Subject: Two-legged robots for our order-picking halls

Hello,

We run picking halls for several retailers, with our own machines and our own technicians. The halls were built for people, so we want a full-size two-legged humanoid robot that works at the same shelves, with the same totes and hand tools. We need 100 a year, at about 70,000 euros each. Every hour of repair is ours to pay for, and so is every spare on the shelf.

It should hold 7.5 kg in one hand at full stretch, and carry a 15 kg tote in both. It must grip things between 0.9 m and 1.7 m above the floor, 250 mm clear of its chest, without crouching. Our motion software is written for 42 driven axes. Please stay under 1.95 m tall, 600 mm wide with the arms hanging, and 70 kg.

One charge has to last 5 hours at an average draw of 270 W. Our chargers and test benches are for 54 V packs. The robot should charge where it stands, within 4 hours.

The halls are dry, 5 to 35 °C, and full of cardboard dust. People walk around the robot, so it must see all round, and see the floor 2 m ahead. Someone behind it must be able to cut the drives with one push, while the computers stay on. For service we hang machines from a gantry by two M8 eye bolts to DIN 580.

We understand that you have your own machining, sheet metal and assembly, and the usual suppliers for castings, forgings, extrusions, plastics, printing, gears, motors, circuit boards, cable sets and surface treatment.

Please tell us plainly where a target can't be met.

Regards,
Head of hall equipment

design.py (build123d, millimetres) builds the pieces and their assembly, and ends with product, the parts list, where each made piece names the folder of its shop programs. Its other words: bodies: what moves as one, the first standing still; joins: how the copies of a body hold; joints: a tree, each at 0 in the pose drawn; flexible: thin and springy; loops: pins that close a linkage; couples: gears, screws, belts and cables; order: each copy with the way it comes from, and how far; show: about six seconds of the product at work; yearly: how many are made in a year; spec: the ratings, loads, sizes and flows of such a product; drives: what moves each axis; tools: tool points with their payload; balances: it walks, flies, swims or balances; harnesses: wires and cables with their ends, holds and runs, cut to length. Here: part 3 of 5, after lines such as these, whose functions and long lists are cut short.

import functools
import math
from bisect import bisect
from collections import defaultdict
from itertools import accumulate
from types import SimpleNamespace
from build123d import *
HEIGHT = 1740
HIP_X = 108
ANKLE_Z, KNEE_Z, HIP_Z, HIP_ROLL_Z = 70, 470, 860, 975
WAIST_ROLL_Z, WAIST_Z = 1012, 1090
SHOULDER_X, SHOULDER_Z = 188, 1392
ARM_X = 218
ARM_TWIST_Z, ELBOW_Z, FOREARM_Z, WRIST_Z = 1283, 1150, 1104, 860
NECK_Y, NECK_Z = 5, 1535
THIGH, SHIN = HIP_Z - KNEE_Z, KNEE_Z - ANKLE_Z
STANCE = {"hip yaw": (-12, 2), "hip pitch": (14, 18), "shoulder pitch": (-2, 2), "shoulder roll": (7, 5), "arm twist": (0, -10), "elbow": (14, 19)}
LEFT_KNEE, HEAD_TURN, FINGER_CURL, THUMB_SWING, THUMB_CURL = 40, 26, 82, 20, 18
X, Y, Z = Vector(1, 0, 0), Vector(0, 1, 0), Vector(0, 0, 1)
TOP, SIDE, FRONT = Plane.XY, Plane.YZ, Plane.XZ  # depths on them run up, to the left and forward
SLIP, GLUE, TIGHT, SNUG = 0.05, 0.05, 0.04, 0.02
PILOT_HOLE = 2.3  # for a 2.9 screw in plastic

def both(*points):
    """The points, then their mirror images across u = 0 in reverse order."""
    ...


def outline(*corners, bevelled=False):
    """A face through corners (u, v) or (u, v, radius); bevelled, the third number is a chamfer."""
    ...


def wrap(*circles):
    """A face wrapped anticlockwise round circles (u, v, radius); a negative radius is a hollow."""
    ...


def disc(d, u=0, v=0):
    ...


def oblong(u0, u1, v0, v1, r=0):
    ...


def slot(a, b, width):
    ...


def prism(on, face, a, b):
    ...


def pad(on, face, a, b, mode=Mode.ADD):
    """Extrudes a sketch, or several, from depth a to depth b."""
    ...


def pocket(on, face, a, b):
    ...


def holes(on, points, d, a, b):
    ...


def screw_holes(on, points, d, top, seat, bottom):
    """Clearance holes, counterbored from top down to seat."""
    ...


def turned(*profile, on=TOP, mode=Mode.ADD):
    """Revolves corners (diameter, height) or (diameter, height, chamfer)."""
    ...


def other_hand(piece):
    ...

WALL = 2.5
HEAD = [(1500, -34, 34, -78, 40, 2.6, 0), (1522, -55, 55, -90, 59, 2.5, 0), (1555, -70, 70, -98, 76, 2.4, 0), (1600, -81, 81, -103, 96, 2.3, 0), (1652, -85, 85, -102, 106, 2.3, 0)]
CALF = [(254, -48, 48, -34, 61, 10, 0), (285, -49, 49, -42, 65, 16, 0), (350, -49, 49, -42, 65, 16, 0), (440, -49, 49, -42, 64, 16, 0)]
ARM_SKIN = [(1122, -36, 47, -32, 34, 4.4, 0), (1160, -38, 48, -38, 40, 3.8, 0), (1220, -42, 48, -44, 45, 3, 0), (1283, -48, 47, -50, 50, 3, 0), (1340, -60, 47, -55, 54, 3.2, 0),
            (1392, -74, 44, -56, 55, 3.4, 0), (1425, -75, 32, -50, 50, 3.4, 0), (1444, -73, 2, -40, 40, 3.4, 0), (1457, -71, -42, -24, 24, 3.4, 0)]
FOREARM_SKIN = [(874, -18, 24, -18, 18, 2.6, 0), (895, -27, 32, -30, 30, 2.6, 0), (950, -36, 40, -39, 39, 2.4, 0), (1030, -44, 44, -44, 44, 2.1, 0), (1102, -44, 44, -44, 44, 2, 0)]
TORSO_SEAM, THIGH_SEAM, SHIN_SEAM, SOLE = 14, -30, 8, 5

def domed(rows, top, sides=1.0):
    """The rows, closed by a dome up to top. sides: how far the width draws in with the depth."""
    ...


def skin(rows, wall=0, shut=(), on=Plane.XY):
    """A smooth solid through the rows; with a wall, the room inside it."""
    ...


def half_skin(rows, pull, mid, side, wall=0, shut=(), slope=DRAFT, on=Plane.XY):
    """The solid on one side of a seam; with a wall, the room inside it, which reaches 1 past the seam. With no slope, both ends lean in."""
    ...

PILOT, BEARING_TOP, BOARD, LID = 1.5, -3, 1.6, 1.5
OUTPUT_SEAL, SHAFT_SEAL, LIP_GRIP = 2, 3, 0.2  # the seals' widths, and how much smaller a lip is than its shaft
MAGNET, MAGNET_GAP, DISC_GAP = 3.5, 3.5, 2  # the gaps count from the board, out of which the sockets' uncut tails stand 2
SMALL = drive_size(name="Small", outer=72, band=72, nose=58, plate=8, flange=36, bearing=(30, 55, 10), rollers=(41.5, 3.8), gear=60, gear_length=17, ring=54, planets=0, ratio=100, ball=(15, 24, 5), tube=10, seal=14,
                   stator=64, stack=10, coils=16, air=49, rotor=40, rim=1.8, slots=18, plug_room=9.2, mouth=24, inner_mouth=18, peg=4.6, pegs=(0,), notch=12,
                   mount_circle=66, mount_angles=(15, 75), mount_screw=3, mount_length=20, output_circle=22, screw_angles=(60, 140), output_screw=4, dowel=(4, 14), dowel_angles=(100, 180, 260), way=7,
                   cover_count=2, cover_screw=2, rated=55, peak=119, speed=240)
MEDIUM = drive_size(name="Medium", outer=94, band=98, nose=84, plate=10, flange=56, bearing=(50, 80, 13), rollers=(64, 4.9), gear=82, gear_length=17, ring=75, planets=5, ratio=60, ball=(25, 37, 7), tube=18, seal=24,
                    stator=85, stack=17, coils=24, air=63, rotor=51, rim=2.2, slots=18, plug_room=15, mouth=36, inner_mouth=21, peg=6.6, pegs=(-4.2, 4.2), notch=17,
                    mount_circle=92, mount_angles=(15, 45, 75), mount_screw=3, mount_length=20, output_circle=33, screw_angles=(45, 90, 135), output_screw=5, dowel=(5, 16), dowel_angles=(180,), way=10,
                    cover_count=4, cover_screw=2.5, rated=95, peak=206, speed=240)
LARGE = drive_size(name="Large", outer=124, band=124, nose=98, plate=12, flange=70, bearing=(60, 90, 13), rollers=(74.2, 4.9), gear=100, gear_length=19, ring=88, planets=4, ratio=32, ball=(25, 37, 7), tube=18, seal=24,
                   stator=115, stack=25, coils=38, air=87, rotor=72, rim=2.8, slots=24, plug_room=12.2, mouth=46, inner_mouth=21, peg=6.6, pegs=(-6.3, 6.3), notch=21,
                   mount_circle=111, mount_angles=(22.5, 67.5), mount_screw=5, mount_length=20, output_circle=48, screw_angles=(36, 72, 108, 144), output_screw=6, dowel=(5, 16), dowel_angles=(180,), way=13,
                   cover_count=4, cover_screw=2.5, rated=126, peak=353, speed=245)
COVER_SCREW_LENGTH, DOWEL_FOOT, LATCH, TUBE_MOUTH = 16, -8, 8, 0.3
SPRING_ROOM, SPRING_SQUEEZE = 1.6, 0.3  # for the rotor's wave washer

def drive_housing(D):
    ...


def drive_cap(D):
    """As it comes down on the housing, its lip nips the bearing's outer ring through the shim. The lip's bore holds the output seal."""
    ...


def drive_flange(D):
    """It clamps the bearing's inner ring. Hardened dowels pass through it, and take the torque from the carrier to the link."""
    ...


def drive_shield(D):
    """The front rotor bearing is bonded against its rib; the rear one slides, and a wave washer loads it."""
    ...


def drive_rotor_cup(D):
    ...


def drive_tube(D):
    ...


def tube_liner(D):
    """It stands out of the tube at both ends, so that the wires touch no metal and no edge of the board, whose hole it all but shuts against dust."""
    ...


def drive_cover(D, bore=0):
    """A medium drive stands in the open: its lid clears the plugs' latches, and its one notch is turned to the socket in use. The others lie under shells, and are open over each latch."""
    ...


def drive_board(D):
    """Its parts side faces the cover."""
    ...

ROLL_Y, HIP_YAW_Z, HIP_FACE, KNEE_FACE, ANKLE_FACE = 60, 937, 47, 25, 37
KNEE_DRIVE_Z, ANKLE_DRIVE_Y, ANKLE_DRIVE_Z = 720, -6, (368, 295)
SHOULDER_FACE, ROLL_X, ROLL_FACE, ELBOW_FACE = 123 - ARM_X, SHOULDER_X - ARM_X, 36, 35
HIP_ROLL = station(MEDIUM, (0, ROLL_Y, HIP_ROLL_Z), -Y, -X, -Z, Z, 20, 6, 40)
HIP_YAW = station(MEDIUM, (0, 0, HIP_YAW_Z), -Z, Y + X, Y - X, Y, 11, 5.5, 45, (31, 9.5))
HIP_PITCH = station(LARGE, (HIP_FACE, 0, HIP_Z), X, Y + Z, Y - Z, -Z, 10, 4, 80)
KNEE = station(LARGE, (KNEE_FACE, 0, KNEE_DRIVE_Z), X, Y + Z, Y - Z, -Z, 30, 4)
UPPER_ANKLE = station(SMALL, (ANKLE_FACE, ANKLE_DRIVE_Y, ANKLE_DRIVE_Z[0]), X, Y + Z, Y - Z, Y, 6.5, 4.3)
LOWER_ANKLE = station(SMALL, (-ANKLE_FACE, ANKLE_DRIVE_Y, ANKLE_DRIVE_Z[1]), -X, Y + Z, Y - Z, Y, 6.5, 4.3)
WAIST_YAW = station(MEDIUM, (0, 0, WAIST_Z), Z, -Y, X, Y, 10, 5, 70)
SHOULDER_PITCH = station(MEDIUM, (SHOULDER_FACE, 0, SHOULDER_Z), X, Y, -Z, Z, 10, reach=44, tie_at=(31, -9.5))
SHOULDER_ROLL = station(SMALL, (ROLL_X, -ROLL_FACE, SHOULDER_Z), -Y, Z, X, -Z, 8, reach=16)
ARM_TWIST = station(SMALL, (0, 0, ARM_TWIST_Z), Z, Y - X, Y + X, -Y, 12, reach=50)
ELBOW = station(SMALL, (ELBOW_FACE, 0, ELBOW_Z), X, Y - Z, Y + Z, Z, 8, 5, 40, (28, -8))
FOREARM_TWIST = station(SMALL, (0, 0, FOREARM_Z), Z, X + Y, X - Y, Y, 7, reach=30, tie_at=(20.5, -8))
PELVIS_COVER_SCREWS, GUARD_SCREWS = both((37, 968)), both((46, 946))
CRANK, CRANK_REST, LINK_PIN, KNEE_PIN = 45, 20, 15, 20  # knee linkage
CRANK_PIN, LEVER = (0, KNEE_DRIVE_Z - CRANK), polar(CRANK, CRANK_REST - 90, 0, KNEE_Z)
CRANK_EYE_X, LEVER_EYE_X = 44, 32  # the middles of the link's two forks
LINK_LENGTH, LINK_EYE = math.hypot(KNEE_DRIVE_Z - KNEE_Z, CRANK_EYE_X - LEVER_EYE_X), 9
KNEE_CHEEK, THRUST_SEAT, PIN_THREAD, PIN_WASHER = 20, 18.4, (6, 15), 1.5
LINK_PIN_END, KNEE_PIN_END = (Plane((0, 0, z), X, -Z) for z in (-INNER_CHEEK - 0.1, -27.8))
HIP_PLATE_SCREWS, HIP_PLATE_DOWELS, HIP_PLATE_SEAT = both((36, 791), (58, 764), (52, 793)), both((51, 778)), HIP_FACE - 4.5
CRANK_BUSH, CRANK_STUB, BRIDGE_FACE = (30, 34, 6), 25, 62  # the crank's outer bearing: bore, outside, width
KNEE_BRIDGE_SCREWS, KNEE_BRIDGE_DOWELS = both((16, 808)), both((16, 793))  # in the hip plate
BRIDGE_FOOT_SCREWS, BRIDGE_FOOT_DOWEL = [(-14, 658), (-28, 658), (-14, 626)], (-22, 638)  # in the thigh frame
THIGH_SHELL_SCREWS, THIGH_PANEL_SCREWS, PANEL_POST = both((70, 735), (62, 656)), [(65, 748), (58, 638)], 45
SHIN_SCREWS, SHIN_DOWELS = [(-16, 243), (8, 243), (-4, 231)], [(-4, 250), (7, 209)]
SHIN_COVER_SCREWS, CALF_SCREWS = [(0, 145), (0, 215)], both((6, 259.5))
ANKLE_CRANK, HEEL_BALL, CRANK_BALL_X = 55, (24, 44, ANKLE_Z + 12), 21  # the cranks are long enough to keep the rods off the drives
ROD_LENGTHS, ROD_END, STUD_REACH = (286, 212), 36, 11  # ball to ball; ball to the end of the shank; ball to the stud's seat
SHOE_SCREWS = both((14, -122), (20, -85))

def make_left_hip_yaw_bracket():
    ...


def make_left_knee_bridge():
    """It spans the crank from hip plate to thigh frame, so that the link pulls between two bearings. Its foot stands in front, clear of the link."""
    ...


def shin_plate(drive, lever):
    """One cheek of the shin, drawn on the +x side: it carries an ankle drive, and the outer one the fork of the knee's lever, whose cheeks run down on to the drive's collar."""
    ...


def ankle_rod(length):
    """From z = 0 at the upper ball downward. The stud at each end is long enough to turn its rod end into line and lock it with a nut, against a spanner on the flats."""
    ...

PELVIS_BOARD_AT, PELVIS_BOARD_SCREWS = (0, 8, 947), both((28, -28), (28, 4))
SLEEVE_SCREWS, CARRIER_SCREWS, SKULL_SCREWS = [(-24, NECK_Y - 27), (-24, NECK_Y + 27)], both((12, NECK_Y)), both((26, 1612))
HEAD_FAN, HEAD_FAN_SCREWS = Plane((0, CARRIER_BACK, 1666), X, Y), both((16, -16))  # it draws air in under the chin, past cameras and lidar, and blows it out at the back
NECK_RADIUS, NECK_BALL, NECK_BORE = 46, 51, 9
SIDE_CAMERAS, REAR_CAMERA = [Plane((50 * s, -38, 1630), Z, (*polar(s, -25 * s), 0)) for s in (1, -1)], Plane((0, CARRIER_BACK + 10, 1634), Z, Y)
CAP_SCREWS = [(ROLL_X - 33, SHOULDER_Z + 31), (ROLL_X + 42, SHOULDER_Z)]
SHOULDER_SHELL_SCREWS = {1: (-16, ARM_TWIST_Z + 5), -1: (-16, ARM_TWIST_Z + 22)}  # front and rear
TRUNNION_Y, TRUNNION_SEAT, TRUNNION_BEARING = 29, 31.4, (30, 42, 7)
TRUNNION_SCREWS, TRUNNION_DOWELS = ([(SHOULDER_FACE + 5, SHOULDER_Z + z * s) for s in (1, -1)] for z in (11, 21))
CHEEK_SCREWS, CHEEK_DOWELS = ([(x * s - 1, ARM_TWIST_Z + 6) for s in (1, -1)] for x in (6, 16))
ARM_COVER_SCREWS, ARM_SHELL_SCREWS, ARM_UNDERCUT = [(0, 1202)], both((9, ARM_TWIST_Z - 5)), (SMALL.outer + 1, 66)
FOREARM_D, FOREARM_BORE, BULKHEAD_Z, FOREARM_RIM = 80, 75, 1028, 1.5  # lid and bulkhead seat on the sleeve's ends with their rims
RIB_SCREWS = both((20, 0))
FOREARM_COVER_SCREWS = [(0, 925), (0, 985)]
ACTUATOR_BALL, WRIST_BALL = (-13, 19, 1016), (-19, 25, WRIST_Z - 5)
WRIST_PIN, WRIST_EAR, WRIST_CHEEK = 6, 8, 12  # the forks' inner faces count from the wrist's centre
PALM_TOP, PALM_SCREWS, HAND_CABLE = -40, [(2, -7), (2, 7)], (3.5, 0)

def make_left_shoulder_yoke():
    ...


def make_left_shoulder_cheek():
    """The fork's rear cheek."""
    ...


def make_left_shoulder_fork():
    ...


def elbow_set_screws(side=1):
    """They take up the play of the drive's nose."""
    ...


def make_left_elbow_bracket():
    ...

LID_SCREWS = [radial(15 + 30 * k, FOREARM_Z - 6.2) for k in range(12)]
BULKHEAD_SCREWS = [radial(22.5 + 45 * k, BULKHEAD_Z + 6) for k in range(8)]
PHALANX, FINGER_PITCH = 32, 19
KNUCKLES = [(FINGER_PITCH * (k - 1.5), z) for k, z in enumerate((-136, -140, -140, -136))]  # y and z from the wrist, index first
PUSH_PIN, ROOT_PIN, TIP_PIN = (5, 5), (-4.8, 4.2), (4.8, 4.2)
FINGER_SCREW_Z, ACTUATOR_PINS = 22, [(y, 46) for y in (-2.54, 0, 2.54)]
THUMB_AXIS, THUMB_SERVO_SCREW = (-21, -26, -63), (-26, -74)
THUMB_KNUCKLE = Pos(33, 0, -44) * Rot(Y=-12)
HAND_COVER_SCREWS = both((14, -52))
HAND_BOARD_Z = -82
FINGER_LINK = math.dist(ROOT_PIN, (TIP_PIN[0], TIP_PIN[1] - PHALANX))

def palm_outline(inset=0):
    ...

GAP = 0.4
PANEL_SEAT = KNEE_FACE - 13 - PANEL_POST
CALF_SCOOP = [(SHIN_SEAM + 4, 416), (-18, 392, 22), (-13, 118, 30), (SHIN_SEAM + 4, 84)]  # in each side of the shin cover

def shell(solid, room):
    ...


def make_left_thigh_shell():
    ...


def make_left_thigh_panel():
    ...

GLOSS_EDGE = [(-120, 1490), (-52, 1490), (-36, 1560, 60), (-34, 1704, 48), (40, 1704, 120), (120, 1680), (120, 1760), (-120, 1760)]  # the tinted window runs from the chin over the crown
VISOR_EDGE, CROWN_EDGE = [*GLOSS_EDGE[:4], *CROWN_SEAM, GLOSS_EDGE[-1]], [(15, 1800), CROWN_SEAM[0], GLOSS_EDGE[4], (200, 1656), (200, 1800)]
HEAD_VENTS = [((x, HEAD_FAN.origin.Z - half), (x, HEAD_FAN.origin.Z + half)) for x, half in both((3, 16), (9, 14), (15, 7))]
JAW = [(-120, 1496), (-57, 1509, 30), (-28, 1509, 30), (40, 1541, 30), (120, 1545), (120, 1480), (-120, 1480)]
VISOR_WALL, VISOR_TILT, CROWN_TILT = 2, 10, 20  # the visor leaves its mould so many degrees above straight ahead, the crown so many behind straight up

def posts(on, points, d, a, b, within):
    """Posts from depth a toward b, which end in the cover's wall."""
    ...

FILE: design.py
def head_form(wall):
    rows = domed(HEAD, HEIGHT + 0.4)
    return skin(rows), skin(rows, wall, shut=(-1,))


def visor_side():
    return prism(SIDE, outline(*VISOR_EDGE), -110, 110) - prism(SIDE, outline(*JAW), -120, 120)


def make_visor():
    with BuildPart() as part:
        add(shell(*head_form(VISOR_WALL)))
        add(visor_side(), mode=Mode.INTERSECT)
    return part.part


def crown_side():
    return prism(SIDE, outline(*CROWN_EDGE), -110, 110)


def crown_form():
    solid, room = head_form(VISOR_WALL)
    return solid - prism(SIDE, outline((95.5, 1683), (98.5, 1693), (110, 1683)), -40, 40), room  # a flat at the back of its edge takes the gate


def make_crown():
    with BuildPart() as part:
        add(shell(*crown_form()))
        add(crown_side(), mode=Mode.INTERSECT)
    return part.part


def make_skull():
    with BuildPart() as part:
        add(shell(*head_form(WALL)))
        pocket(SIDE, outline(*GLOSS_EDGE), -100, 100)
        behind, before = (prism(SIDE, outline(*GLOSS_EDGE), -100 + s, 100 - s).translate((0, 4 * s, -4.5 * s)) for s in (1, -1))
        add((head_form(VISOR_WALL + 0.4)[1] & (behind - before)) - head_form(VISOR_WALL + 2)[1])  # the lip under visor and crown
        pocket(SIDE, outline(*JAW), -100, 100)
        pocket(TOP, slot((0, NECK_Y), (0, NECK_Y - 18), 2 * NECK_BALL + 1), 1490, NECK_Z)
        posts(FRONT, SKULL_SCREWS, 10, -76, -120, skin(domed(HEAD, HEIGHT), WALL / 2))
        screw_holes(FRONT, SKULL_SCREWS, 3, -120, -79, -76)
        holes(REAR_CAMERA, [(0, 0)], 17, 0, 40)
        posts(HEAD_FAN, [(0, 0)], 42, 10.5, 40, skin(domed(HEAD, HEIGHT), WALL / 2) - prism(HEAD_FAN, disc(39), 0, 40))  # the fan's duct
        pocket(FRONT, [slot(*ends, 3.6) for ends in HEAD_VENTS], -88, -120)
    return part.part


def make_pelvis_cover():
    x, y, z = PELVIS_BOARD_AT
    with BuildPart() as part:
        for wall, mode in ((0, Mode.ADD), (WALL, Mode.SUBTRACT)):
            add(prism(SIDE, outline((-46 + wall, 992), (-46 + wall, 941 + wall, 26 - wall), (ROLL_Y + 1, 941 + wall), (ROLL_Y + 1, 992)), -50, 50)
                & prism(TOP, oblong(wall - 42, 42 - wall, wall - 47, 90, 16 - wall), 920, 1000) & prism(FRONT, oblong(wall - 41.5, 41.5 - wall, 940.5 + wall, 1020, 14 - wall), -70, 60), mode=mode)
        pad(FRONT, [disc(8, *p) for p in PELVIS_COVER_SCREWS], -ROLL_Y - 1, 11 - ROLL_Y)
        holes(FRONT, PELVIS_COVER_SCREWS, PILOT_HOLE, -ROLL_Y - 1, 11 - ROLL_Y)
        pad(TOP, [disc(7, x + u, y + v) for u, v in PELVIS_BOARD_SCREWS], z - 5, z)
        holes(TOP, [(x + u, y + v) for u, v in PELVIS_BOARD_SCREWS], PILOT_HOLE, z - 11, z)
    return part.part


def make_cable_guard():
    """It boxes in the plugs and feeds between the three drums behind the pelvis."""
    near, far, low, high = -ROLL_Y - 11, MEDIUM.end - ROLL_Y - 1, 936, 1000
    with BuildPart() as part:
        pad(FRONT, oblong(-78, 78, low, high), near, far)
        pocket(FRONT, oblong(-80, 80, low + WALL, high - WALL), near, far + WALL)
        holes(FRONT, [(0, WAIST_ROLL_Z), *both((HIP_X, HIP_ROLL_Z))], MEDIUM.band + 1, near, far)
        pad(FRONT, [oblong(x - 6, x + 6, low, z + 6) for x, z in GUARD_SCREWS], near, near - 3)
        screw_holes(FRONT, GUARD_SCREWS, 3, far, near - 3, near)
    return part.part


def make_calf_cover():
    with BuildPart() as part:
        add(half_skin(CALF, "y", SHIN_SEAM + GAP, 1, slope=0))
        add(half_skin(CALF, "y", SHIN_SEAM + GAP, 1, 2, slope=0), mode=Mode.SUBTRACT)
        for edge in part.faces().group_by(Axis.Y)[0]:  # its wings fill the shin cover's scoops
            add(Solid.extrude(edge, (-math.copysign(1.4, edge.center().X), -30, 0)) & prism(SIDE, Pos(GAP, -GAP) * outline(*CALF_SCOOP), -60, 60))
        pocket(SIDE, outline((0, 438), (70, 354), (70, 460), (0, 460)), -60, 60)
        posts(FRONT, CALF_SCREWS, 10, -19, -70, half_skin(CALF, "y", SHIN_SEAM, 1, 1, slope=0))
        screw_holes(FRONT, CALF_SCREWS, 3, -70, -23, -19)
    return part.part


def make_sole():
    with BuildPart() as part:
        pad(TOP, outline(*both((44, 81, 30), (49, -105, 90), (34, -160, 32))), 0, SOLE)
    return part.part


CAP_EDGE, CAP_HALF_WIDTH = 1341, 35


def shoulder_shell(side):
    """A cheek of the fork that swings over the cap: 1 the front one, -1 the rear."""
    seat, screw = ROLL_FACE + 8, SHOULDER_SHELL_SCREWS[side]
    with BuildPart() as part:
        add(skin(ARM_SKIN))
        add(skin(ARM_SKIN, WALL), mode=Mode.SUBTRACT)
        pad(FRONT, wrap((ROLL_X, SHOULDER_Z, 37), (-56, ARM_TWIST_Z, 0), (70, ARM_TWIST_Z, 0), (70, 1470, 0), (-46, 1470, 0)), side * GAP / 2, side * 70, Mode.INTERSECT)
        pocket(SIDE, oblong(-ROLL_FACE, ROLL_FACE, CAP_EDGE - 5, 1480, 9), 0, 80)
        pocket(SIDE, oblong(-ROLL_FACE, ROLL_FACE, ARM_TWIST_Z + 13, 1480, 4), -90, 0)
        turned((0, 51), (46, 51), (46, 48), (56, 48), (56, 56.5, 1.5), (46, 56.5), (44, 55.8), (0, 55.8), on=Plane((ROLL_X, 0, SHOULDER_Z), X, -Y * side))  # the rimmed disc on the roll axis
        holes(FRONT, [(ROLL_X, SHOULDER_Z)], 45, side * 40, side * 53.5)
        posts(FRONT, [screw], 9, side * seat, side * 60, skin(ARM_SKIN, WALL / 2))
        screw_holes(FRONT, [screw], 3, side * 60, side * (seat + 2), side * seat)
    return part.part


@functools.cache
def make_left_shoulder_front():
    return shoulder_shell(1)


@functools.cache
def make_left_shoulder_rear():
    return shoulder_shell(-1)


@functools.cache
def make_left_shoulder_cap():
    with BuildPart() as part:
        add(skin(ARM_SKIN))
        add(skin(ARM_SKIN, WALL, shut=(-1,)), mode=Mode.SUBTRACT)
        pad(SIDE, oblong(-CAP_HALF_WIDTH, CAP_HALF_WIDTH, CAP_EDGE, 1480, 14), -68, 80, Mode.INTERSECT)
        pocket(SIDE, oblong(-50, 50, 1300, 1430), -90, -45)
        for (x, z), (dx, dz) in zip(CAP_SCREWS, ((14, 40), (45, 0))):
            add(prism(FRONT, slot((x, z), (x + dx, z + dz), 7), 14, ROLL_FACE - 9) & skin(ARM_SKIN, WALL / 2, shut=(-1,)))
        holes(FRONT, CAP_SCREWS, PILOT_HOLE, 14, ROLL_FACE - 9)
    return part.part


def upper_arm_skin(a, b):
    """Between x = a and b, with the elbow's window."""
    add(skin(ARM_SKIN))
    add(skin(ARM_SKIN, WALL), mode=Mode.SUBTRACT)
    pad(SIDE, outline((-60, ARM_TWIST_Z - 1), (-60, 1221), (-25, 1219, 22), (-23, 1125, 18), (31, 1125, 12), (60, 1230), (60, ARM_TWIST_Z - 1)), a, b, Mode.INTERSECT)
    pocket(FRONT, oblong(-30.5, ELBOW_FACE + 0.5, 1100, 1196, 8), -70, 0)


@functools.cache
def make_left_arm_shell():
    with BuildPart() as part:
        upper_arm_skin(-70, 26)
        posts(SIDE, ARM_SHELL_SCREWS, 7.6, -38, -60, skin(ARM_SKIN, WALL / 2))
        screw_holes(SIDE, ARM_SHELL_SCREWS, 3, -60, -45, -38)
    return part.part


@functools.cache
def make_left_arm_cover():
    with BuildPart() as part:
        upper_arm_skin(26 + GAP, 70)
        add(prism(TOP, oblong(20, 70, -60, 60), 1135, 1136.2) - skin(ARM_SKIN, 0.7), mode=Mode.SUBTRACT)  # the line round the cuff
        posts(SIDE, ARM_COVER_SCREWS, 8.6, ELBOW_FACE + 2, 60, skin(ARM_SKIN, WALL / 2))
        holes(SIDE, ARM_COVER_SCREWS, PILOT_HOLE, ELBOW_FACE, ELBOW_FACE + 11)
    return part.part


def make_forearm_cover():
    with BuildPart() as part:
        add(skin(FOREARM_SKIN))
        add(skin(FOREARM_SKIN, WALL), mode=Mode.SUBTRACT)
        pocket(FRONT, outline((6, 860), (-2, 895, 30), (-5, 1110), (-60, 1110), (-60, 860)), -60, 60)
        for on in (LID_SCREWS[0], BULKHEAD_SCREWS[0]):
            holes(TOP, [(0, 0)], FOREARM_D + 4.4, on.origin.Z - 3, on.origin.Z + 3)  # clears the screws' heads
        posts(SIDE, FOREARM_COVER_SCREWS, 8, 22, 60, skin(FOREARM_SKIN, WALL / 2))
        holes(SIDE, FOREARM_COVER_SCREWS, PILOT_HOLE, 22, 32)
    return part.part


def make_hand_cover():
    with BuildPart() as part:
        loft([SIDE.offset(x) * palm_outline(draw) for x, draw in ((10, 0), (15.5, 1.5), (20, 7))])
        loft([SIDE.offset(x) * palm_outline(draw) for x, draw in ((10, 2), (14.5, 3.2), (18, 8))], mode=Mode.SUBTRACT)
        pad(SIDE, [disc(7, *p) for p in HAND_COVER_SCREWS], -3, 19)
        holes(SIDE, HAND_COVER_SCREWS, PILOT_HOLE, -3, 8)
    return part.part


# ---------------------------------------------------------------- sizes and hands of the pieces above
def make_small_drive_housing():
    return drive_housing(SMALL)


def make_small_bearing_cap():
    return drive_cap(SMALL)


def make_small_bearing_shield():
    return drive_shield(SMALL)


def make_small_rotor_cup():
    return drive_rotor_cup(SMALL)


def make_small_output_flange():
    return drive_flange(SMALL)


def make_small_cable_tube():
    return drive_tube(SMALL)


def make_small_tube_liner():
    return tube_liner(SMALL)


def make_small_drive_cover():
    return drive_cover(SMALL)


def make_small_driver_board():
    return drive_board(SMALL)


def make_medium_drive_housing():
    return drive_housing(MEDIUM)


def make_medium_bearing_cap():
    return drive_cap(MEDIUM)


def make_medium_bearing_shield():
    return drive_shield(MEDIUM)


def make_medium_rotor_cup():
    return drive_rotor_cup(MEDIUM)


def make_medium_output_flange():
    return drive_flange(MEDIUM)


def make_medium_cable_tube():
    return drive_tube(MEDIUM)


def make_medium_tube_liner():
    return tube_liner(MEDIUM)


def make_medium_drive_cover():
    return drive_cover(MEDIUM)


def make_waist_drive_cover():
    return drive_cover(MEDIUM, MEDIUM.tube + 6)  # the trunk cable passes straight through the waist


def make_medium_driver_board():
    return drive_board(MEDIUM)


def make_large_drive_housing():
    return drive_housing(LARGE)


def make_large_bearing_cap():
    return drive_cap(LARGE)


def make_large_bearing_shield():
    return drive_shield(LARGE)


def make_large_rotor_cup():
    return drive_rotor_cup(LARGE)


def make_large_output_flange():
    return drive_flange(LARGE)


def make_large_cable_tube():
    return drive_tube(LARGE)


def make_large_tube_liner():
    return tube_liner(LARGE)


def make_large_drive_cover():
    return drive_cover(LARGE)


def make_large_driver_board():
    return drive_board(LARGE)


def make_right_hip_yaw_bracket():
    return other_hand(make_left_hip_yaw_bracket())


def make_right_knee_bridge():
    return other_hand(make_left_knee_bridge())


def make_right_shoulder_yoke():
    return other_hand(make_left_shoulder_yoke())


def make_right_shoulder_fork():
    return other_hand(make_left_shoulder_fork())


def make_right_shoulder_cheek():
    return other_hand(make_left_shoulder_cheek())


def make_left_outer_shin_plate():
    return shin_plate(UPPER_ANKLE, True)


def make_right_outer_shin_plate():
    return other_hand(make_left_outer_shin_plate())


def make_right_inner_shin_plate():
    return shin_plate(LOWER_ANKLE, False)


def make_left_inner_shin_plate():
    return other_hand(make_right_inner_shin_plate())


def make_right_elbow_bracket():
    return other_hand(make_left_elbow_bracket())


def make_right_thigh_shell():
    return other_hand(make_left_thigh_shell())


def make_right_thigh_panel():
    return other_hand(make_left_thigh_panel())


def make_right_shoulder_cap():
    return other_hand(make_left_shoulder_cap())


def make_right_shoulder_front():
    return other_hand(make_left_shoulder_front())


def make_right_shoulder_rear():
    return other_hand(make_left_shoulder_rear())


def make_right_arm_shell():
    return other_hand(make_left_arm_shell())


def make_right_arm_cover():
    return other_hand(make_left_arm_cover())


def make_upper_ankle_rod():
    return ankle_rod(ROD_LENGTHS[0])


def make_lower_ankle_rod():
    return ankle_rod(ROD_LENGTHS[1])


# ---------------------------------------------------------------- links, joints and the order of assembly
PLACES, BODIES = defaultdict(list), defaultdict(list)
JOINS, JOINTS, LOOPS, COUPLES, DRIVES, TOOLS, ORDER = [], [], [], [], [], [], []
SCREW_LENGTHS = (6, 8, 10, 12, 16, 20, 25, 30, 35)


class Link:
    """A body. It takes sizes as on the left side, standing straight, and gives places on its own side, in the stance."""

    def __init__(self, name, stance, side=1, base=Location(), prefix=""):
        self.name, self.stance, self.side, self.base, self.prefix = name, stance, side, base, prefix

    def limb(self, side, x):
        return Link(self.name, self.stance, side, Pos(x, 0, 0), "left " if side > 0 else "right ")

    def local(self, place):
        return Link(self.name, self.stance, self.side, self.base * place, self.prefix)

    def straight(self, at):
        p = (self.base * Pos(at)).position
        return Vector(self.side * p.X, p.Y, p.Z)

    def point(self, at):
        return (self.stance * Pos(self.straight(at))).position

    def way(self, v):
        return self.point(v) - self.point((0, 0, 0))

    def place(self, piece, location):
        PLACES[piece].append(location)
        BODIES[self.name].append(copy := f"{piece}-{len(PLACES[piece])}")
        return copy

    def put(self, piece, at=(0, 0, 0), z=Z, x=None):
        """A piece that both sides share: on the right it is turned round."""
        x = Vector(x) if x is not None else Y if abs(Vector(z).X) > 0.99 else X
        return self.place(piece, Plane(self.point(at), self.way(x), self.way(z)).location)

    def upright(self, piece, at=(0, 0, 0)):
        """A piece that faces forward on both sides."""
        return self.put(piece, at, Z, X * self.side)

    def handed(self, piece):
        return self.upright((self.prefix + piece).capitalize())

    def joint(self, name, at, axis, limits=None, angle=0, kind="hinge"):
        """The next link; limits count from standing straight."""
        name, centre = self.prefix + name, self.straight(at)
        sense = 1 if kind == "slide" else self.side
        line = (self.straight(axis) - self.straight((0, 0, 0))) * sense
        move = Pos(line * angle) if kind == "slide" else Pos(centre) * Location((0, 0, 0), tuple(line), angle) * Pos(-centre)
        JOINTS.append({"name": name, "type": kind, "on": self.name, "moves": name, "at": self.point(at), "axis": self.way(axis) * sense,
                       **({"range": [round(v - angle, 2) for v in limits]} if limits else {})})
        return Link(name, self.stance * move, self.side, self.base, self.prefix)

    def step(self, copies, *moves):
        """The copies come in along these moves, counted from their place outward."""
        step, moves = {"put": [copies] if isinstance(copies, str) else list(copies)}, [self.way(m) for m in moves]
        return step | ({"path": moves} if len(moves) > 1 else {"from": moves[0].normalized(), "travel": round(moves[0].length)} if moves else {})

    def screws(self, size, on, points, depth, sense=1, moves=()):
        """Screws whose heads bear at this depth of a plane."""
        out = on.z_dir * sense
        return self.step([self.put(size, on.from_local_coords((*p, depth)), out, on.x_dir) for p in points], *(moves or [out * (float(size.rpartition("x")[2]) + 1)]))

    def group(self, name, steps, *moves):
        """Built aside, then brought in."""
        return [{"group": self.prefix + name, "steps": steps}, self.step("@" + self.prefix + name, *moves)]


def join(how, first, *others):
    JOINS.extend([first, other, how] for other in others)


def loop(a, b, at, axis, **more):
    LOOPS.append({"between": [a.name, b.name], "at": b.point(at), "axis": b.way(axis), **more})


def drive(link, fixed, moving, rated, peak, speed, **more):
    DRIVES.append({"joint": link.name, "by": [fixed, moving], "rated": rated, "peak": peak, "speed": speed, **more})


def swung(point, at, axis, angle):
    return (point - at).rotate(Axis((0, 0, 0), axis), angle) + at


def solve(error, low, high):
    for _ in range(40):
        low, high = (low, (low + high) / 2) if error(low) * error((low + high) / 2) <= 0 else ((low + high) / 2, high)
    return low


def fit_drive(S, carrier, driven, axis=None, works=None, lever=1, **more):
    """Puts a drive's pieces on the link that carries it, the link that it turns, and a rotor of its own. works: the joint that it moves through a linkage."""
    D, axis = S.D, axis or driven
    label = axis.name.removeprefix(axis.prefix)
    ports = ("J1", "J3") if carrier.way(S.out).cross(carrier.way(S.first)).dot(carrier.way(S.second)) > 0 else ("J3", "J1")
    fixed = carrier.local(Plane(S.at, S.first if ports[0] == "J1" else S.second, S.out).location)
    output = driven.local(Plane(S.at, S.way, S.out).location)
    sense = next(j["axis"] for j in JOINTS if j["name"] == axis.name).dot(fixed.way(Z) * fixed.side) * (1 if axis is driven else -1)
    rotor = fixed.joint(label + " rotor", (0, 0, 0), Z)

    def part(link, name, z=0, up=Z):
        return link.put(f"{D.name} {name}", (0, 0, z), up)

    housing, cap, shield, stator, ring = (part(fixed, n) for n in ("drive housing", "bearing cap", "bearing shield", "motor stator", "ring gear"))
    cover = carrier.put("Waist drive cover" if S is WAIST_YAW else "Medium drive cover", S.at, S.out, S.first) if D is MEDIUM else part(fixed, "drive cover")
    board, outer, inner = part(fixed, "driver board", D.back, -Z), part(fixed, "crossed roller outer ring", D.gear_top), part(output, "crossed roller inner ring", D.gear_top)
    planets, flange, tube = (part(output, n) for n in ("planet carrier", "output flange", "cable tube"))
    sun, cup, magnets = (part(rotor, n) for n in ("sun shaft", "rotor cup", "motor rotor"))
    size = "6802" if D is SMALL else "6805"
    races = [(fixed.put(f"Bearing {size} outer ring", (0, 0, z)), rotor.put(f"Bearing {size} inner ring", (0, 0, z))) for z in D.journals]
    spring = fixed.put(f"Wave washer {D.ball[1]}", (0, 0, D.journals[1] + D.ball[2] - SPRING_SQUEEZE / 2))
    fast, slow = rotor.put(f"Rotor encoder ring {D.tube + 20}", (0, 0, D.magnet_seat)), output.put(f"Output code disc {D.tube + 11}", (0, 0, D.back + DISC_GAP))
    shim, liner, seals = part(fixed, "bearing shim"), part(output, "tube liner"), (part(fixed, "output seal"), rotor.put(f"Shaft seal {D.tube}", (0, 0, D.sun_top - SHAFT_SEAL), -Z))
    pins = [output.put("Hardened dowel {}x{}".format(*D.dowel), (*p, DOWEL_FOOT)) for p in D.dowel_holes]
    join("press", ring, housing, cap)
    join("press", sun, cup, races[0][1], races[1][1], seals[1])
    join("press", planets, *pins, inner)
    join("press", cap, outer, seals[0])
    join("glue", shield, races[0][0])
    join("glue", housing, stator, shield)
    join("glue", cup, magnets, fast)
    join("glue", tube, planets, slow, liner)
    join("solder", board, stator)
    COUPLES.append({"follows": rotor.name, "drive": axis.name, "ratio": D.ratio * round(sense), "between": [sun, planets], "unit": True})
    gain = lever * (2 if more else 1)  # each ankle axis lists one motor, with the torque that both give it
    drive(works or axis, stator, magnets, round(D.rated * gain), round(D.peak * gain), round(D.speed / lever), **more)
    front, rear, go = Z * (10 - D.end), Z * (D.end - 10), fixed.step
    hub = [go([planets, ring]), go([inner, outer], front), go(tube, front), go(pins, front), go(flange, front)]
    steps = [go(housing), go(stator, rear), go(shield, front), *fixed.group(label + " sun", [go(sun), go(seals[1], front), go(races[0], rear)], front), go(spring, rear), go(races[1], rear),
             go(cup, rear), go(magnets, rear), go(fast, rear), *fixed.group(label + " output", hub, front), go(shim, front), go(cap, front), go(seals[0], front),
             go(slow, rear), go(liner, front), go(board, rear)]
    shut = [go(cover, Z * -20), fixed.screws(f"Cap screw M{D.cover_screw}x{COVER_SCREW_LENGTH}", TOP, [(x, y * fixed.side) for x, y in D.cover_holes], D.cover_seat, -1, [Z * -30])]
    if S is not SHOULDER_ROLL and S is not HIP_YAW:  # these stay open until they are mounted and their cables plugged
        steps += shut
    length = max(n for n in SCREW_LENGTHS if n <= S.seat - D.gear_top + 1)
    return SimpleNamespace(
        S=S, fixed=fixed, output=output, board=board, housing=housing, cover=cover, ports=ports, shut=shut,
        mount=lambda *moves: [*carrier.group(label + " drive", steps, *(moves or [S.out * -(D.plate + 12)])),
                              fixed.screws(f"Cap screw M{D.mount_screw}x{D.mount_length}", TOP, D.mount_holes, D.mount_seat)],
        bolt=output.screws(f"{'Button' if D is SMALL else 'Cap'} screw M{D.output_screw}x{length}", TOP, D.output_holes, S.seat))


def leg_drop(hip, knee):
    return THIGH * math.cos(math.radians(hip)) + SHIN * math.cos(math.radians(knee - hip))


def strut(name, on, top, bottom, side, forked=False):
    """A link on a ball at top, whose -z points at bottom and whose x is nearest to side. Between the cheeks of a fork, it swings only about side."""
    up = (top - bottom).normalized()
    JOINTS.append({"name": on.prefix + name, "type": "hinge" if forked else "ball", "on": on.name, "moves": on.prefix + name, "at": top, "axis": side if forked else up})
    return Link(on.prefix + name, Plane(top, side - up * side.dot(up), up).location, prefix=on.prefix)


def fit_foot(shin, beam, angle):
    ankle = (0, 0, ANKLE_Z)
    cross = shin.joint("ankle pitch", ankle, -X, (-39, 39), angle)
    foot = cross.joint("ankle roll", ankle, -Y, (-15, 15))  # at the very ends of pitch, the controller takes a little off it
    block, pins, axle = cross.put("Ankle cross", ankle), [cross.put("Ankle pin", ankle, X * s) for s in (1, -1)], cross.put("Dowel 8x40", (0, -20, ANKLE_Z), Y)
    plate, sole, shoe = (foot.upright(name) for name in ("Foot plate", "Sole", "Shoe"))
    bushes = [foot.put("Bush 8", (0, 13 * s, ANKLE_Z), Y * s) for s in (1, -1)]
    join("press", block, axle, *pins)
    join("press", plate, *bushes)
    join("glue", sole, plate, shoe)
    go = foot.step
    steps = [go(plate), go(bushes[0], Y * -10, Z * 30), go(bushes[1], Y * 10, Z * 30), go(block, Z * 30), go(axle, Y * -50), go(shoe, Z * 100),
             foot.screws("Tapping screw 2.9x9.5", TOP, SHOE_SCREWS, 8, -1), go(sole, Z * -20)]
    return cross, foot, [*foot.group("foot", steps, Z * -60), go(pins[0], X * 30), go(pins[1], X * -30)]


def fit_ankle_drive(shin, cross, foot, S, name, length):
    """A drive in the calf, with its crank and its rod to the heel. Gives the drive and the steps that fit crank and rod."""
    s = S.out.X
    pin, heel = Vector(s * CRANK_BALL_X, ANKLE_DRIVE_Y + ANKLE_CRANK, S.at.Z), Vector(s * HEEL_BALL[0], *HEEL_BALL[1:])

    def crank_angle(ball):
        return solve(lambda a: (shin.point(swung(pin, S.at, X, a)) - ball).length - length, -70, 70)

    limits = [crank_angle(shin.point(swung(heel, Z * ANKLE_Z, X, a))) for a in (-39, 39)]
    crank = shin.joint(name + " ankle crank", S.at, X, limits, crank_angle(foot.point(heel)))
    axis, other, arm = (cross, foot, HEEL_BALL[1]) if s > 0 else (foot, cross, HEEL_BALL[0])
    unit = fit_drive(S, shin, crank, works=axis, lever=arm / ANKLE_CRANK, **{"with": other.name})
    rod = strut(name + " ankle rod", crank, crank.point(pin), foot.point(heel), crank.way(X))
    loop(rod, foot, heel, X, type="ball")
    bar, top, bottom = rod.put(name.capitalize() + " ankle rod"), rod.put("Rod end"), rod.put("Rod end", (0, 0, -length), -Z)
    nuts = [rod.step(rod.put("Lock nut M8", (0, 0, z), -up), up * 25) for z, up in ((-ROD_END, Z), (ROD_END - length, -Z))]
    return unit, [foot.step([bottom, foot.put("Rod end stud", heel, S.out)], S.out * 30), *rod.group(name + " rod", [rod.step(bar), *nuts], Z * 14, Y * 40 * shin.side),
                  rod.step([top, crank.put("Rod end stud", pin, -S.out)], Z * 14, Y * 40 * shin.side),
                  crank.step(crank.put("Ankle crank", S.at, S.out, Y), S.out * 20), unit.bolt]


def fit_pin_screw(link, at):
    """The washer and screw on the inner end of a pin."""
    return [link.step(link.put("Pin washer", at, -X), X * -8), link.screws("Button screw M6x12", Plane(at, Y, -X), [(0, 0)], PIN_WASHER)]

def fit_knee_link(crank, shin):
    """Crank and link are pinned together on the bench. Gives the steps that fit them, and those that pin the link to the shin."""
    top, low = Vector(CRANK_EYE_X, *CRANK_PIN), Vector(LEVER_EYE_X, *LEVER)
    link = strut("knee link", crank, crank.point(top), shin.point(low), crank.way(X * crank.side), forked=True)
    loop(link, shin, low, X, type="ball")
    arm, bar, journal = crank.put("Knee crank"), link.put("Knee link"), crank.put("Crank journal ring", (BRIDGE_FACE, 0, KNEE_DRIVE_Z), -X)
    eyes = [[link.put("Link bearing outer ring", (0, 0, z)), on.put("Link bearing inner ring", at)] for z, on, at in ((0, crank, top), (-LINK_LENGTH, shin, low))]
    join("press", bar, eyes[0][0], eyes[1][0])
    join("glue", arm, journal)  # with retaining compound
    upper, lower = ([on.step(on.put("Link pin", at, X), X * 30), *fit_pin_screw(on, at + X * LINK_PIN_END.origin.Z)] for on, at in ((crank, top), (shin, low)))
    return [link.step(bar), *(link.step(eye, X * 20 * crank.side) for eye in eyes), crank.step(arm, Z * 30 + Y * 60), crank.step(journal, X * 15), *upper], lower


def fit_knee_bridge(thigh, plate, frame):
    """The knee crank's outer bearing."""
    bridge, bush = thigh.handed("knee bridge"), thigh.put("Crank bush", (BRIDGE_FACE, 0, KNEE_DRIVE_Z), -X)
    upper, lower = [thigh.put("Dowel 8x14", (BRIDGE_FACE, *p), -X) for p in KNEE_BRIDGE_DOWELS], thigh.put("Dowel 8x14", (KNEE_FACE - 8, *BRIDGE_FOOT_DOWEL), X)
    join("press", bridge, bush)
    join("press", plate, *upper)
    join("press", frame, lower)
    return [thigh.step([*upper, lower], X * 15), *thigh.group("knee bridge", [thigh.step(bridge), thigh.step(bush, X * 15)], X * 20),
            thigh.screws("Button screw M6x12", SIDE, KNEE_BRIDGE_SCREWS, HIP_FACE + 13), thigh.screws("Cap screw M6x30", SIDE, BRIDGE_FOOT_SCREWS, HIP_PLATE_SEAT)]


def fit_leg(pelvis, side):
    k, hip = side < 0, pelvis.limb(side, HIP_X)
    pitch = STANCE["hip pitch"][k]
    bend = solve(lambda a: leg_drop(pitch, a) - leg_drop(STANCE["hip pitch"][0], LEFT_KNEE), pitch, 90)
    roll = hip.joint("hip roll", HIP_ROLL.at, -Y, (-45, 55))  # the joint's own range: inward, the controller keeps the thigh off the other leg and the pelvis cover
    yaw = roll.joint("hip yaw", HIP_YAW.at, Z, (-50, 60), STANCE["hip yaw"][k])
    thigh = yaw.joint("hip pitch", (0, 0, HIP_Z), -X, (-25, 100), pitch)
    shin = thigh.joint("knee", (0, 0, KNEE_Z), X, (-5, 135), bend)
    crank = thigh.joint("knee crank", KNEE.at, X, (CRANK_REST - 5, CRANK_REST + 135), CRANK_REST + bend)
    linkage, lever_pin = fit_knee_link(crank, shin)
    L = SimpleNamespace(hip=hip, roll=roll, yaw=yaw, thigh=thigh, shin=shin)
    L.drives = [fit_drive(HIP_ROLL, hip, roll), fit_drive(HIP_YAW, roll, yaw), fit_drive(HIP_PITCH, yaw, thigh), fit_drive(KNEE, thigh, crank, works=shin)]
    L.brackets = [roll.upright("Hip roll bracket"), yaw.handed("hip yaw bracket"), thigh.put("Hip plate"), thigh.put("Thigh frame")]
    a, b, c, d = L.drives
    journals = [thigh.put(name + " knee bush", (THRUST_SEAT * s, 0, KNEE_Z), -X * s) for name, s in (("Outer", 1), ("Inner", -1))]  # the longer one lies beside the link
    washers = [thigh.put("Thrust washer", (THRUST_SEAT * s, 0, KNEE_Z), X * s) for s in (1, -1)]
    keys, spacers = [thigh.put("Dowel 8x14", (KNEE_FACE - 8, *p), X) for p in HIP_PLATE_DOWELS], [thigh.put("Panel post", (KNEE_FACE - 13, *p), -X) for p in THIGH_PANEL_SCREWS]
    join("press", L.brackets[3], *journals, *keys)
    join("glue", L.brackets[3], *washers)
    frame = [thigh.step(L.brackets[3]), *(thigh.step(pieces[s < 0], X * 20 * s) for pieces in (journals, washers) for s in (1, -1)), thigh.step(keys, X * 15), thigh.step(spacers, X * -10),
             *d.mount(), thigh.step(L.brackets[2], X * 20), thigh.screws("Cap screw M6x30", SIDE, HIP_PLATE_SCREWS, HIP_PLATE_SEAT)]
    ORDER.extend([*a.mount(), roll.step(L.brackets[0], Y * -20), a.bolt, *b.mount(), yaw.step(L.brackets[1], Z * -20), b.bolt, *b.shut, *c.mount(), *thigh.group("thigh", frame, X * 20), c.bolt])

    beam, plates = shin.upright("Shin beam"), [shin.handed("outer shin plate"), shin.handed("inner shin plate")]
    bushes = [shin.put("Bush 10", (18 * s, 0, ANKLE_Z), X * s) for s in (1, -1)]
    dowels = [[shin.put("Dowel 8x14", (21 * s, *p), X * s) for p in SHIN_DOWELS] for s in (1, -1)]
    join("press", beam, *bushes, *dowels[0], *dowels[1])
    cross, foot, ankle = fit_foot(shin, beam, bend - pitch)
    lower_leg = [shin.step(beam), shin.step(bushes[0], X * -12, Z * -30), shin.step(bushes[1], X * 12, Z * -30), shin.step(dowels[0], X * 15), shin.step(dowels[1], X * -15)]
    for S, name, length, plate in zip((UPPER_ANKLE, LOWER_ANKLE), ("upper", "lower"), ROD_LENGTHS, plates):
        unit, rods = fit_ankle_drive(shin, cross, foot, S, name, length)
        lower_leg += [*shin.group(name + " calf", [shin.step(plate), *unit.mount()], S.out * 70), shin.screws("Cap screw M5x12", SIDE, SHIN_SCREWS, 31 * S.out.X, S.out.X)]
        ankle += rods
        L.drives.append(unit)
    ORDER.extend([*thigh.group("link", linkage, X * 30), d.bolt, *fit_knee_bridge(thigh, *L.brackets[2:]), *shin.group("shin", lower_leg + ankle, Z * -90),
                  shin.step(shin.put("Knee pin", (0, 0, KNEE_Z), X), X * 60), *fit_pin_screw(shin, (-28, 0, KNEE_Z)), *lever_pin])
    L.plates, L.foot, L.pinned = plates, foot, lever_pin[-1]
    L.covers = [thigh.step(thigh.handed("thigh shell"), X * 110), thigh.screws("Tapping screw 2.9x19", SIDE, THIGH_SHELL_SCREWS, KNEE_FACE - 13, -1, [X * -105]),
                thigh.step(thigh.handed("thigh panel"), X * -41, Y * -200), thigh.screws("Button screw M3x8", SIDE, THIGH_PANEL_SCREWS, PANEL_SEAT - WALL, -1, [X * -55, Y * 120])]
    L.covers[:0] = [shin.step(shin.upright("Shin cover"), Y * -12, Y * -50 + Z * 55), *(shin.screws(f"Tapping screw 2.9x{n}", FRONT, [p], 11, -1) for p, n in zip(SHIN_COVER_SCREWS, (13, 22))),
                    shin.step(shin.upright("Calf cover"), Y * 50), shin.screws("Cap screw M3x10", FRONT, CALF_SCREWS, -23, -1)]
    return L


def fit_finger(hand, name, curl, limit, actuator):
    """A finger with its base and actuator, about the knuckle. Gives its steps and the actuator."""
    def tip_pin_at(a):
        return swung(end, Z * -PHALANX, Y, a).rotate(Axis.Y, curl)

    root, push = Vector(ROOT_PIN[0], 0, ROOT_PIN[1]), Vector(PUSH_PIN[0], 0, PUSH_PIN[1])
    end = Vector(TIP_PIN[0], 0, TIP_PIN[1] - PHALANX)
    bend = solve(lambda a: (tip_pin_at(a) - root).length - FINGER_LINK, curl - 25, curl + 15)
    first = hand.joint(name, (0, 0, 0), Y, (0, limit), curl)
    second = first.joint(name + " tip", (0, 0, -PHALANX), Y, angle=bend)
    link = hand.joint(name + " link", root, Y, angle=(end - root).get_angle(tip_pin_at(bend) - root))
    rod = hand.joint(name + " rod", (6, 0, 22), -Z, (-0.1, 10.1), push.Z - push.rotate(Axis.Y, curl).Z, "slide")
    loop(link, second, end, Y)
    loop(rod, first, push, Y, type="slot", along=rod.way(X))
    base, phalanx, tip, pad_ = hand.put("Finger base"), first.put("Phalanx"), second.put("Fingertip", (0, 0, -PHALANX)), second.put("Finger pad", (0, 0, -PHALANX))
    case, plunger, bar = hand.put(actuator + " case"), rod.put(actuator + " rod"), link.put("Finger link", root, Y, end - root)
    knuckle, middle, crank = (first.put("Hinge pin 2x14", p - Y * 7, Y) for p in (Vector(), Z * -PHALANX, push))
    root_pin, tip_pin = hand.put("Hinge pin 2x8", root - Y * 4, Y), second.put("Hinge pin 2x8", end - Y * 4, Y)
    join("press", phalanx, knuckle, middle, crank)  # each hinge pin holds by its knurled end, which is drawn plain
    join("press", base, root_pin)
    join("press", tip, tip_pin)
    join("glue", tip, pad_)
    drive(first, case, plunger, 0.5, 0.65, 110, brake=True)  # it has no brake, but its screw locks itself
    go = hand.step
    return [go(base), go(bar, X * -20), go(root_pin, Y * 15), second.step(tip, Z * -20), go(tip_pin, Y * 15), go([case, plunger], X * 20), first.step(phalanx, X * 25),
            go([knuckle, middle, crank], Y * 20), second.step(pad_, X * -5)], case


def fit_hand(wrist, A):
    hand = A.hand = wrist.local(Pos(0, 0, WRIST_Z))
    A.palm, A.hand_board = hand.put("Palm"), hand.put("Hand board", (10 + BOARD, 0, HAND_BOARD_Z), -X, -Y * hand.side)
    swing = A.thumb = hand.local(Pos(THUMB_AXIS) * Rot(Z=-90)).joint("thumb swing", (0, 0, 0), -Z, (0, 100), THUMB_SWING)
    A.servo, shaft = hand.put("Thumb servo case", THUMB_AXIS), swing.put("Thumb servo shaft")
    drive(swing, A.servo, shaft, 0.6, 1.2, 160)
    steps = [hand.step(A.palm, Z * -20), hand.screws("Cap screw M4x12", TOP, PALM_SCREWS, PALM_TOP - 6, -1)]
    for name, (y, z) in zip(("index", "middle", "ring", "little"), KNUCKLES):
        finger, case = fit_finger(hand.local(Pos(0, y, z)), name + " finger", FINGER_CURL, 90, "Finger actuator")
        join("solder", A.hand_board, case)
        steps += [*hand.group(name + " finger", finger, X * 5, Z * -60), hand.screws("Cap screw M3x10", SIDE, [(y, z + FINGER_SCREW_Z)], -8, -1, [X * -14, Y * 90])]
    knuckle = swing.local(THUMB_KNUCKLE)
    digit, A.thumb_actuator = fit_finger(knuckle, "thumb", THUMB_CURL, 50, "Thumb actuator")
    thumb = [swing.step(swing.put("Thumb base")), *knuckle.group("thumb joints", digit, Z * -60), knuckle.screws("Cap screw M3x10", SIDE, [(0, FINGER_SCREW_Z)], -8, -1),
             swing.step([A.servo, shaft], Z * -12), swing.screws("Button screw M3x8", TOP, [(0, 0)], 13)]
    A.steps.extend([*steps, *hand.group("thumb", thumb, Y * -40), hand.screws("Button screw M3x12", SIDE, [THUMB_SERVO_SCREW], -3), hand.step(A.hand_board, X * 20)])
    grip = hand.put("Palm pad")
    join("glue", A.palm, grip)
    A.covers += [hand.step(grip, X * -4, Y * 70), hand.step(hand.put("Hand cover"), X * 25), hand.screws("Tapping screw 2.9x13", SIDE, HAND_COVER_SCREWS, -8, -1)]
    TOOLS.append({"on": A.palm, "at": hand.point((-22, 0, -120)), "payload_kg": 7.5})


def fit_wrist(forearm, A):
    centre = Vector(0, 0, WRIST_Z)
    cross = forearm.joint("wrist pitch", centre, -X, (-25, 25))
    wrist = cross.joint("wrist roll", centre, Y, (-35, 65))  # each range holds with the other axis straight; together they share the stroke
    A.rib, ring, A.yoke = forearm.put("Forearm rib"), cross.put("Wrist cross", centre), wrist.put("Wrist yoke", centre)
    axle, pins = cross.put("Hardened dowel 6x30", centre - X * 15, X), [cross.put("Hardened dowel 6x14", centre + Y * 3.2 * s, Y * s) for s in (1, -1)]
    ears, cheeks = ([link.put("Bush 6", centre + way * face * s, way * s) for s in (1, -1)] for link, way, face in ((forearm, X, WRIST_EAR), (wrist, Y, WRIST_CHEEK)))
    join("press", ring, axle, *pins)
    join("press", A.rib, *ears)
    join("press", A.yoke, *cheeks)
    go = forearm.step
    frame = [go(forearm.put("Forearm bulkhead")), go(A.rib, Z * -20), forearm.screws("Cap screw M5x16", TOP, RIB_SCREWS, BULKHEAD_Z + 5), go(ears[0], X * -7, Z * -20), go(ears[1], X * 7, Z * -20)]
    yoke = [wrist.step(A.yoke), wrist.step(cheeks[0], Y * -8, Z * 20), wrist.step(cheeks[1], Y * 8, Z * 20)]
    A.steps.extend([*forearm.group("forearm frame", frame, Z * -30), *(forearm.screws("Button screw M3x8", on, [(0, 0)], FOREARM_D / 2) for on in BULKHEAD_SCREWS),
                    go(ring, Z * -20), go(axle, X * 35), *wrist.group("wrist", yoke, Z * -30), go(pins[0], Y * 20), go(pins[1], Y * -20)])
    A.actuators = []
    for s, name, axis, other in ((-1, "front", cross, wrist), (1, "rear", wrist, cross)):
        top, ball = (Vector(x, y * s, z) for x, y, z in (ACTUATOR_BALL, WRIST_BALL))
        length = (top - ball).length
        case = strut(name + " wrist actuator", forearm, forearm.point(top), wrist.point(ball), forearm.way(Y))
        rod = case.joint(name + " wrist rod", (0, 0, -110), -Z, (-23, 12), kind="slide")
        loop(rod, wrist, ball, Y, type="ball")
        parts = [case.put("Wrist actuator case"), rod.put("Wrist actuator rod", (0, 0, -length), -Z), forearm.put("Wrist actuator stud", top, Y * s), wrist.put("Wrist actuator stud", ball, Y * s)]
        drive(axis, *parts[:2], 10, 19, 150, **{"with": other.name})  # each wrist axis lists one actuator, with the torque that both give it
        A.steps.append(go(parts, Y * 30 * s))
        A.actuators.append((case, parts[0]))
    A.covers += [go(forearm.put("Forearm cover"), X * 50), forearm.screws("Tapping screw 2.9x13", SIDE, FOREARM_COVER_SCREWS, 16, -1, [X * -70])]
    fit_hand(wrist, A)


def fit_arm(torso, side):
    k, chest = side < 0, torso.limb(side, ARM_X)
    yoke = chest.joint("shoulder pitch", SHOULDER_PITCH.at, -X, (-160, 170), STANCE["shoulder pitch"][k])
    fork = yoke.joint("shoulder roll", (ROLL_X, 0, SHOULDER_Z), -Y, (-22, 140), STANCE["shoulder roll"][k])  # a hanging arm meets the body before -22
    arm = fork.joint("arm twist", ARM_TWIST.at, Z, (-150, 150), STANCE["arm twist"][k])
    elbow = arm.joint("elbow", (0, 0, ELBOW_Z), -X, (-15, 115), STANCE["elbow"][k])  # as far as the upper arm's window lets the forearm fold
    forearm = elbow.joint("forearm twist", FOREARM_TWIST.at, Z, (-150, 150))
    A = SimpleNamespace(chest=chest, shoulder=yoke, fork=fork, arm=arm, elbow=elbow, forearm=forearm)
    a, b, c, d, e = A.drives = [fit_drive(SHOULDER_PITCH, chest, yoke), fit_drive(SHOULDER_ROLL, yoke, fork), fit_drive(ARM_TWIST, arm, fork, arm),
                                fit_drive(ELBOW, elbow, arm, elbow), fit_drive(FOREARM_TWIST, forearm, elbow, forearm)]
    A.brackets = [yoke.handed("shoulder yoke"), fork.handed("shoulder fork"), arm.put("Upper arm frame"), elbow.handed("elbow bracket")]
    barrel = [forearm.step(forearm.put("Forearm lid")), *e.mount(), forearm.step(forearm.put("Forearm sleeve"), Z * -70),
              *(forearm.screws("Button screw M3x8", on, [(0, 0)], FOREARM_D / 2) for on in LID_SCREWS)]
    lower = [elbow.step(A.brackets[3]), *forearm.group("forearm", barrel, Z * -20), e.bolt, *d.mount(X * -70),
             *(elbow.screws("Set screw M4x8", on, [(0, 0)], (SMALL.nose - SLIP) / 2 + 8) for on in elbow_set_screws())]
    A.steps = [arm.step(A.brackets[2]), *c.mount(Z * -10, X * -8, Z * -8, X * -80), *elbow.group("elbow", lower, X * -20), d.bolt, fork.step(A.brackets[1], Z * 20), c.bolt]
    A.covers = [arm.step(arm.handed("arm cover"), X * 30), arm.screws("Tapping screw 2.9x9.5", SIDE, ARM_COVER_SCREWS, ELBOW_FACE, -1),
                arm.step(arm.handed("arm shell"), X * -65), arm.screws("Button screw M3x12", SIDE, ARM_SHELL_SCREWS, -45, -1)]
    fit_wrist(forearm, A)
    trunnion, cheek = yoke.put("Shoulder trunnion", (0, 0, SHOULDER_Z * (1 - side)), Z * side), fork.handed("shoulder cheek")
    races = [link.put(f"Bearing 6806 {ring} ring", (ROLL_X, ROLL_FACE, SHOULDER_Z), Y) for link, ring in ((fork, "outer"), (yoke, "inner"))]
    join("press", cheek, races[0])
    join("glue", trunnion, races[1])
    keys = [[link.put("Hardened dowel 5x16", (x, y, z), Y) for x, z in points] for link, points, y in ((yoke, TRUNNION_DOWELS, TRUNNION_Y - 10), (fork, CHEEK_DOWELS, ROLL_FACE - 8))]
    for bracket, pins in zip(A.brackets, keys):
        join("press", bracket, *pins)
    ORDER.extend(a.mount())
    A.steps = [*yoke.group("yoke", [yoke.step(A.brackets[0]), yoke.step(keys[0], Y * 20)], X * 20), a.bolt, *b.mount(Y * 70),
               *fork.group("arm", [*A.steps, fork.step(keys[1], Y * 20), *A.covers], Y * -8, X * 120), b.bolt, *b.shut,
               yoke.step(trunnion, Y * 20), yoke.screws("Cap screw M4x12", FRONT, TRUNNION_SCREWS, -TRUNNION_SEAT, -1, [Y * 26, X * 60]),
               *fork.group("cheek", [fork.step(cheek), fork.step(races, Y * -15)], Y * 20), fork.screws("Cap screw M5x16", FRONT, CHEEK_SCREWS, -ROLL_FACE - 4, -1),
               yoke.step(yoke.handed("shoulder cap"), (X + Z) * 50), yoke.screws("Tapping screw 2.9x13", FRONT, CAP_SCREWS, ROLL_FACE - 5),
               fork.step(fork.handed("shoulder front"), Y * -60), fork.screws("Button screw M3x8", FRONT, [SHOULDER_SHELL_SCREWS[1]], ROLL_FACE + 10),
               fork.step(fork.handed("shoulder rear"), Y * 60), fork.screws("Button screw M3x8", FRONT, [SHOULDER_SHELL_SCREWS[-1]], -ROLL_FACE - 10, -1)]
    return A
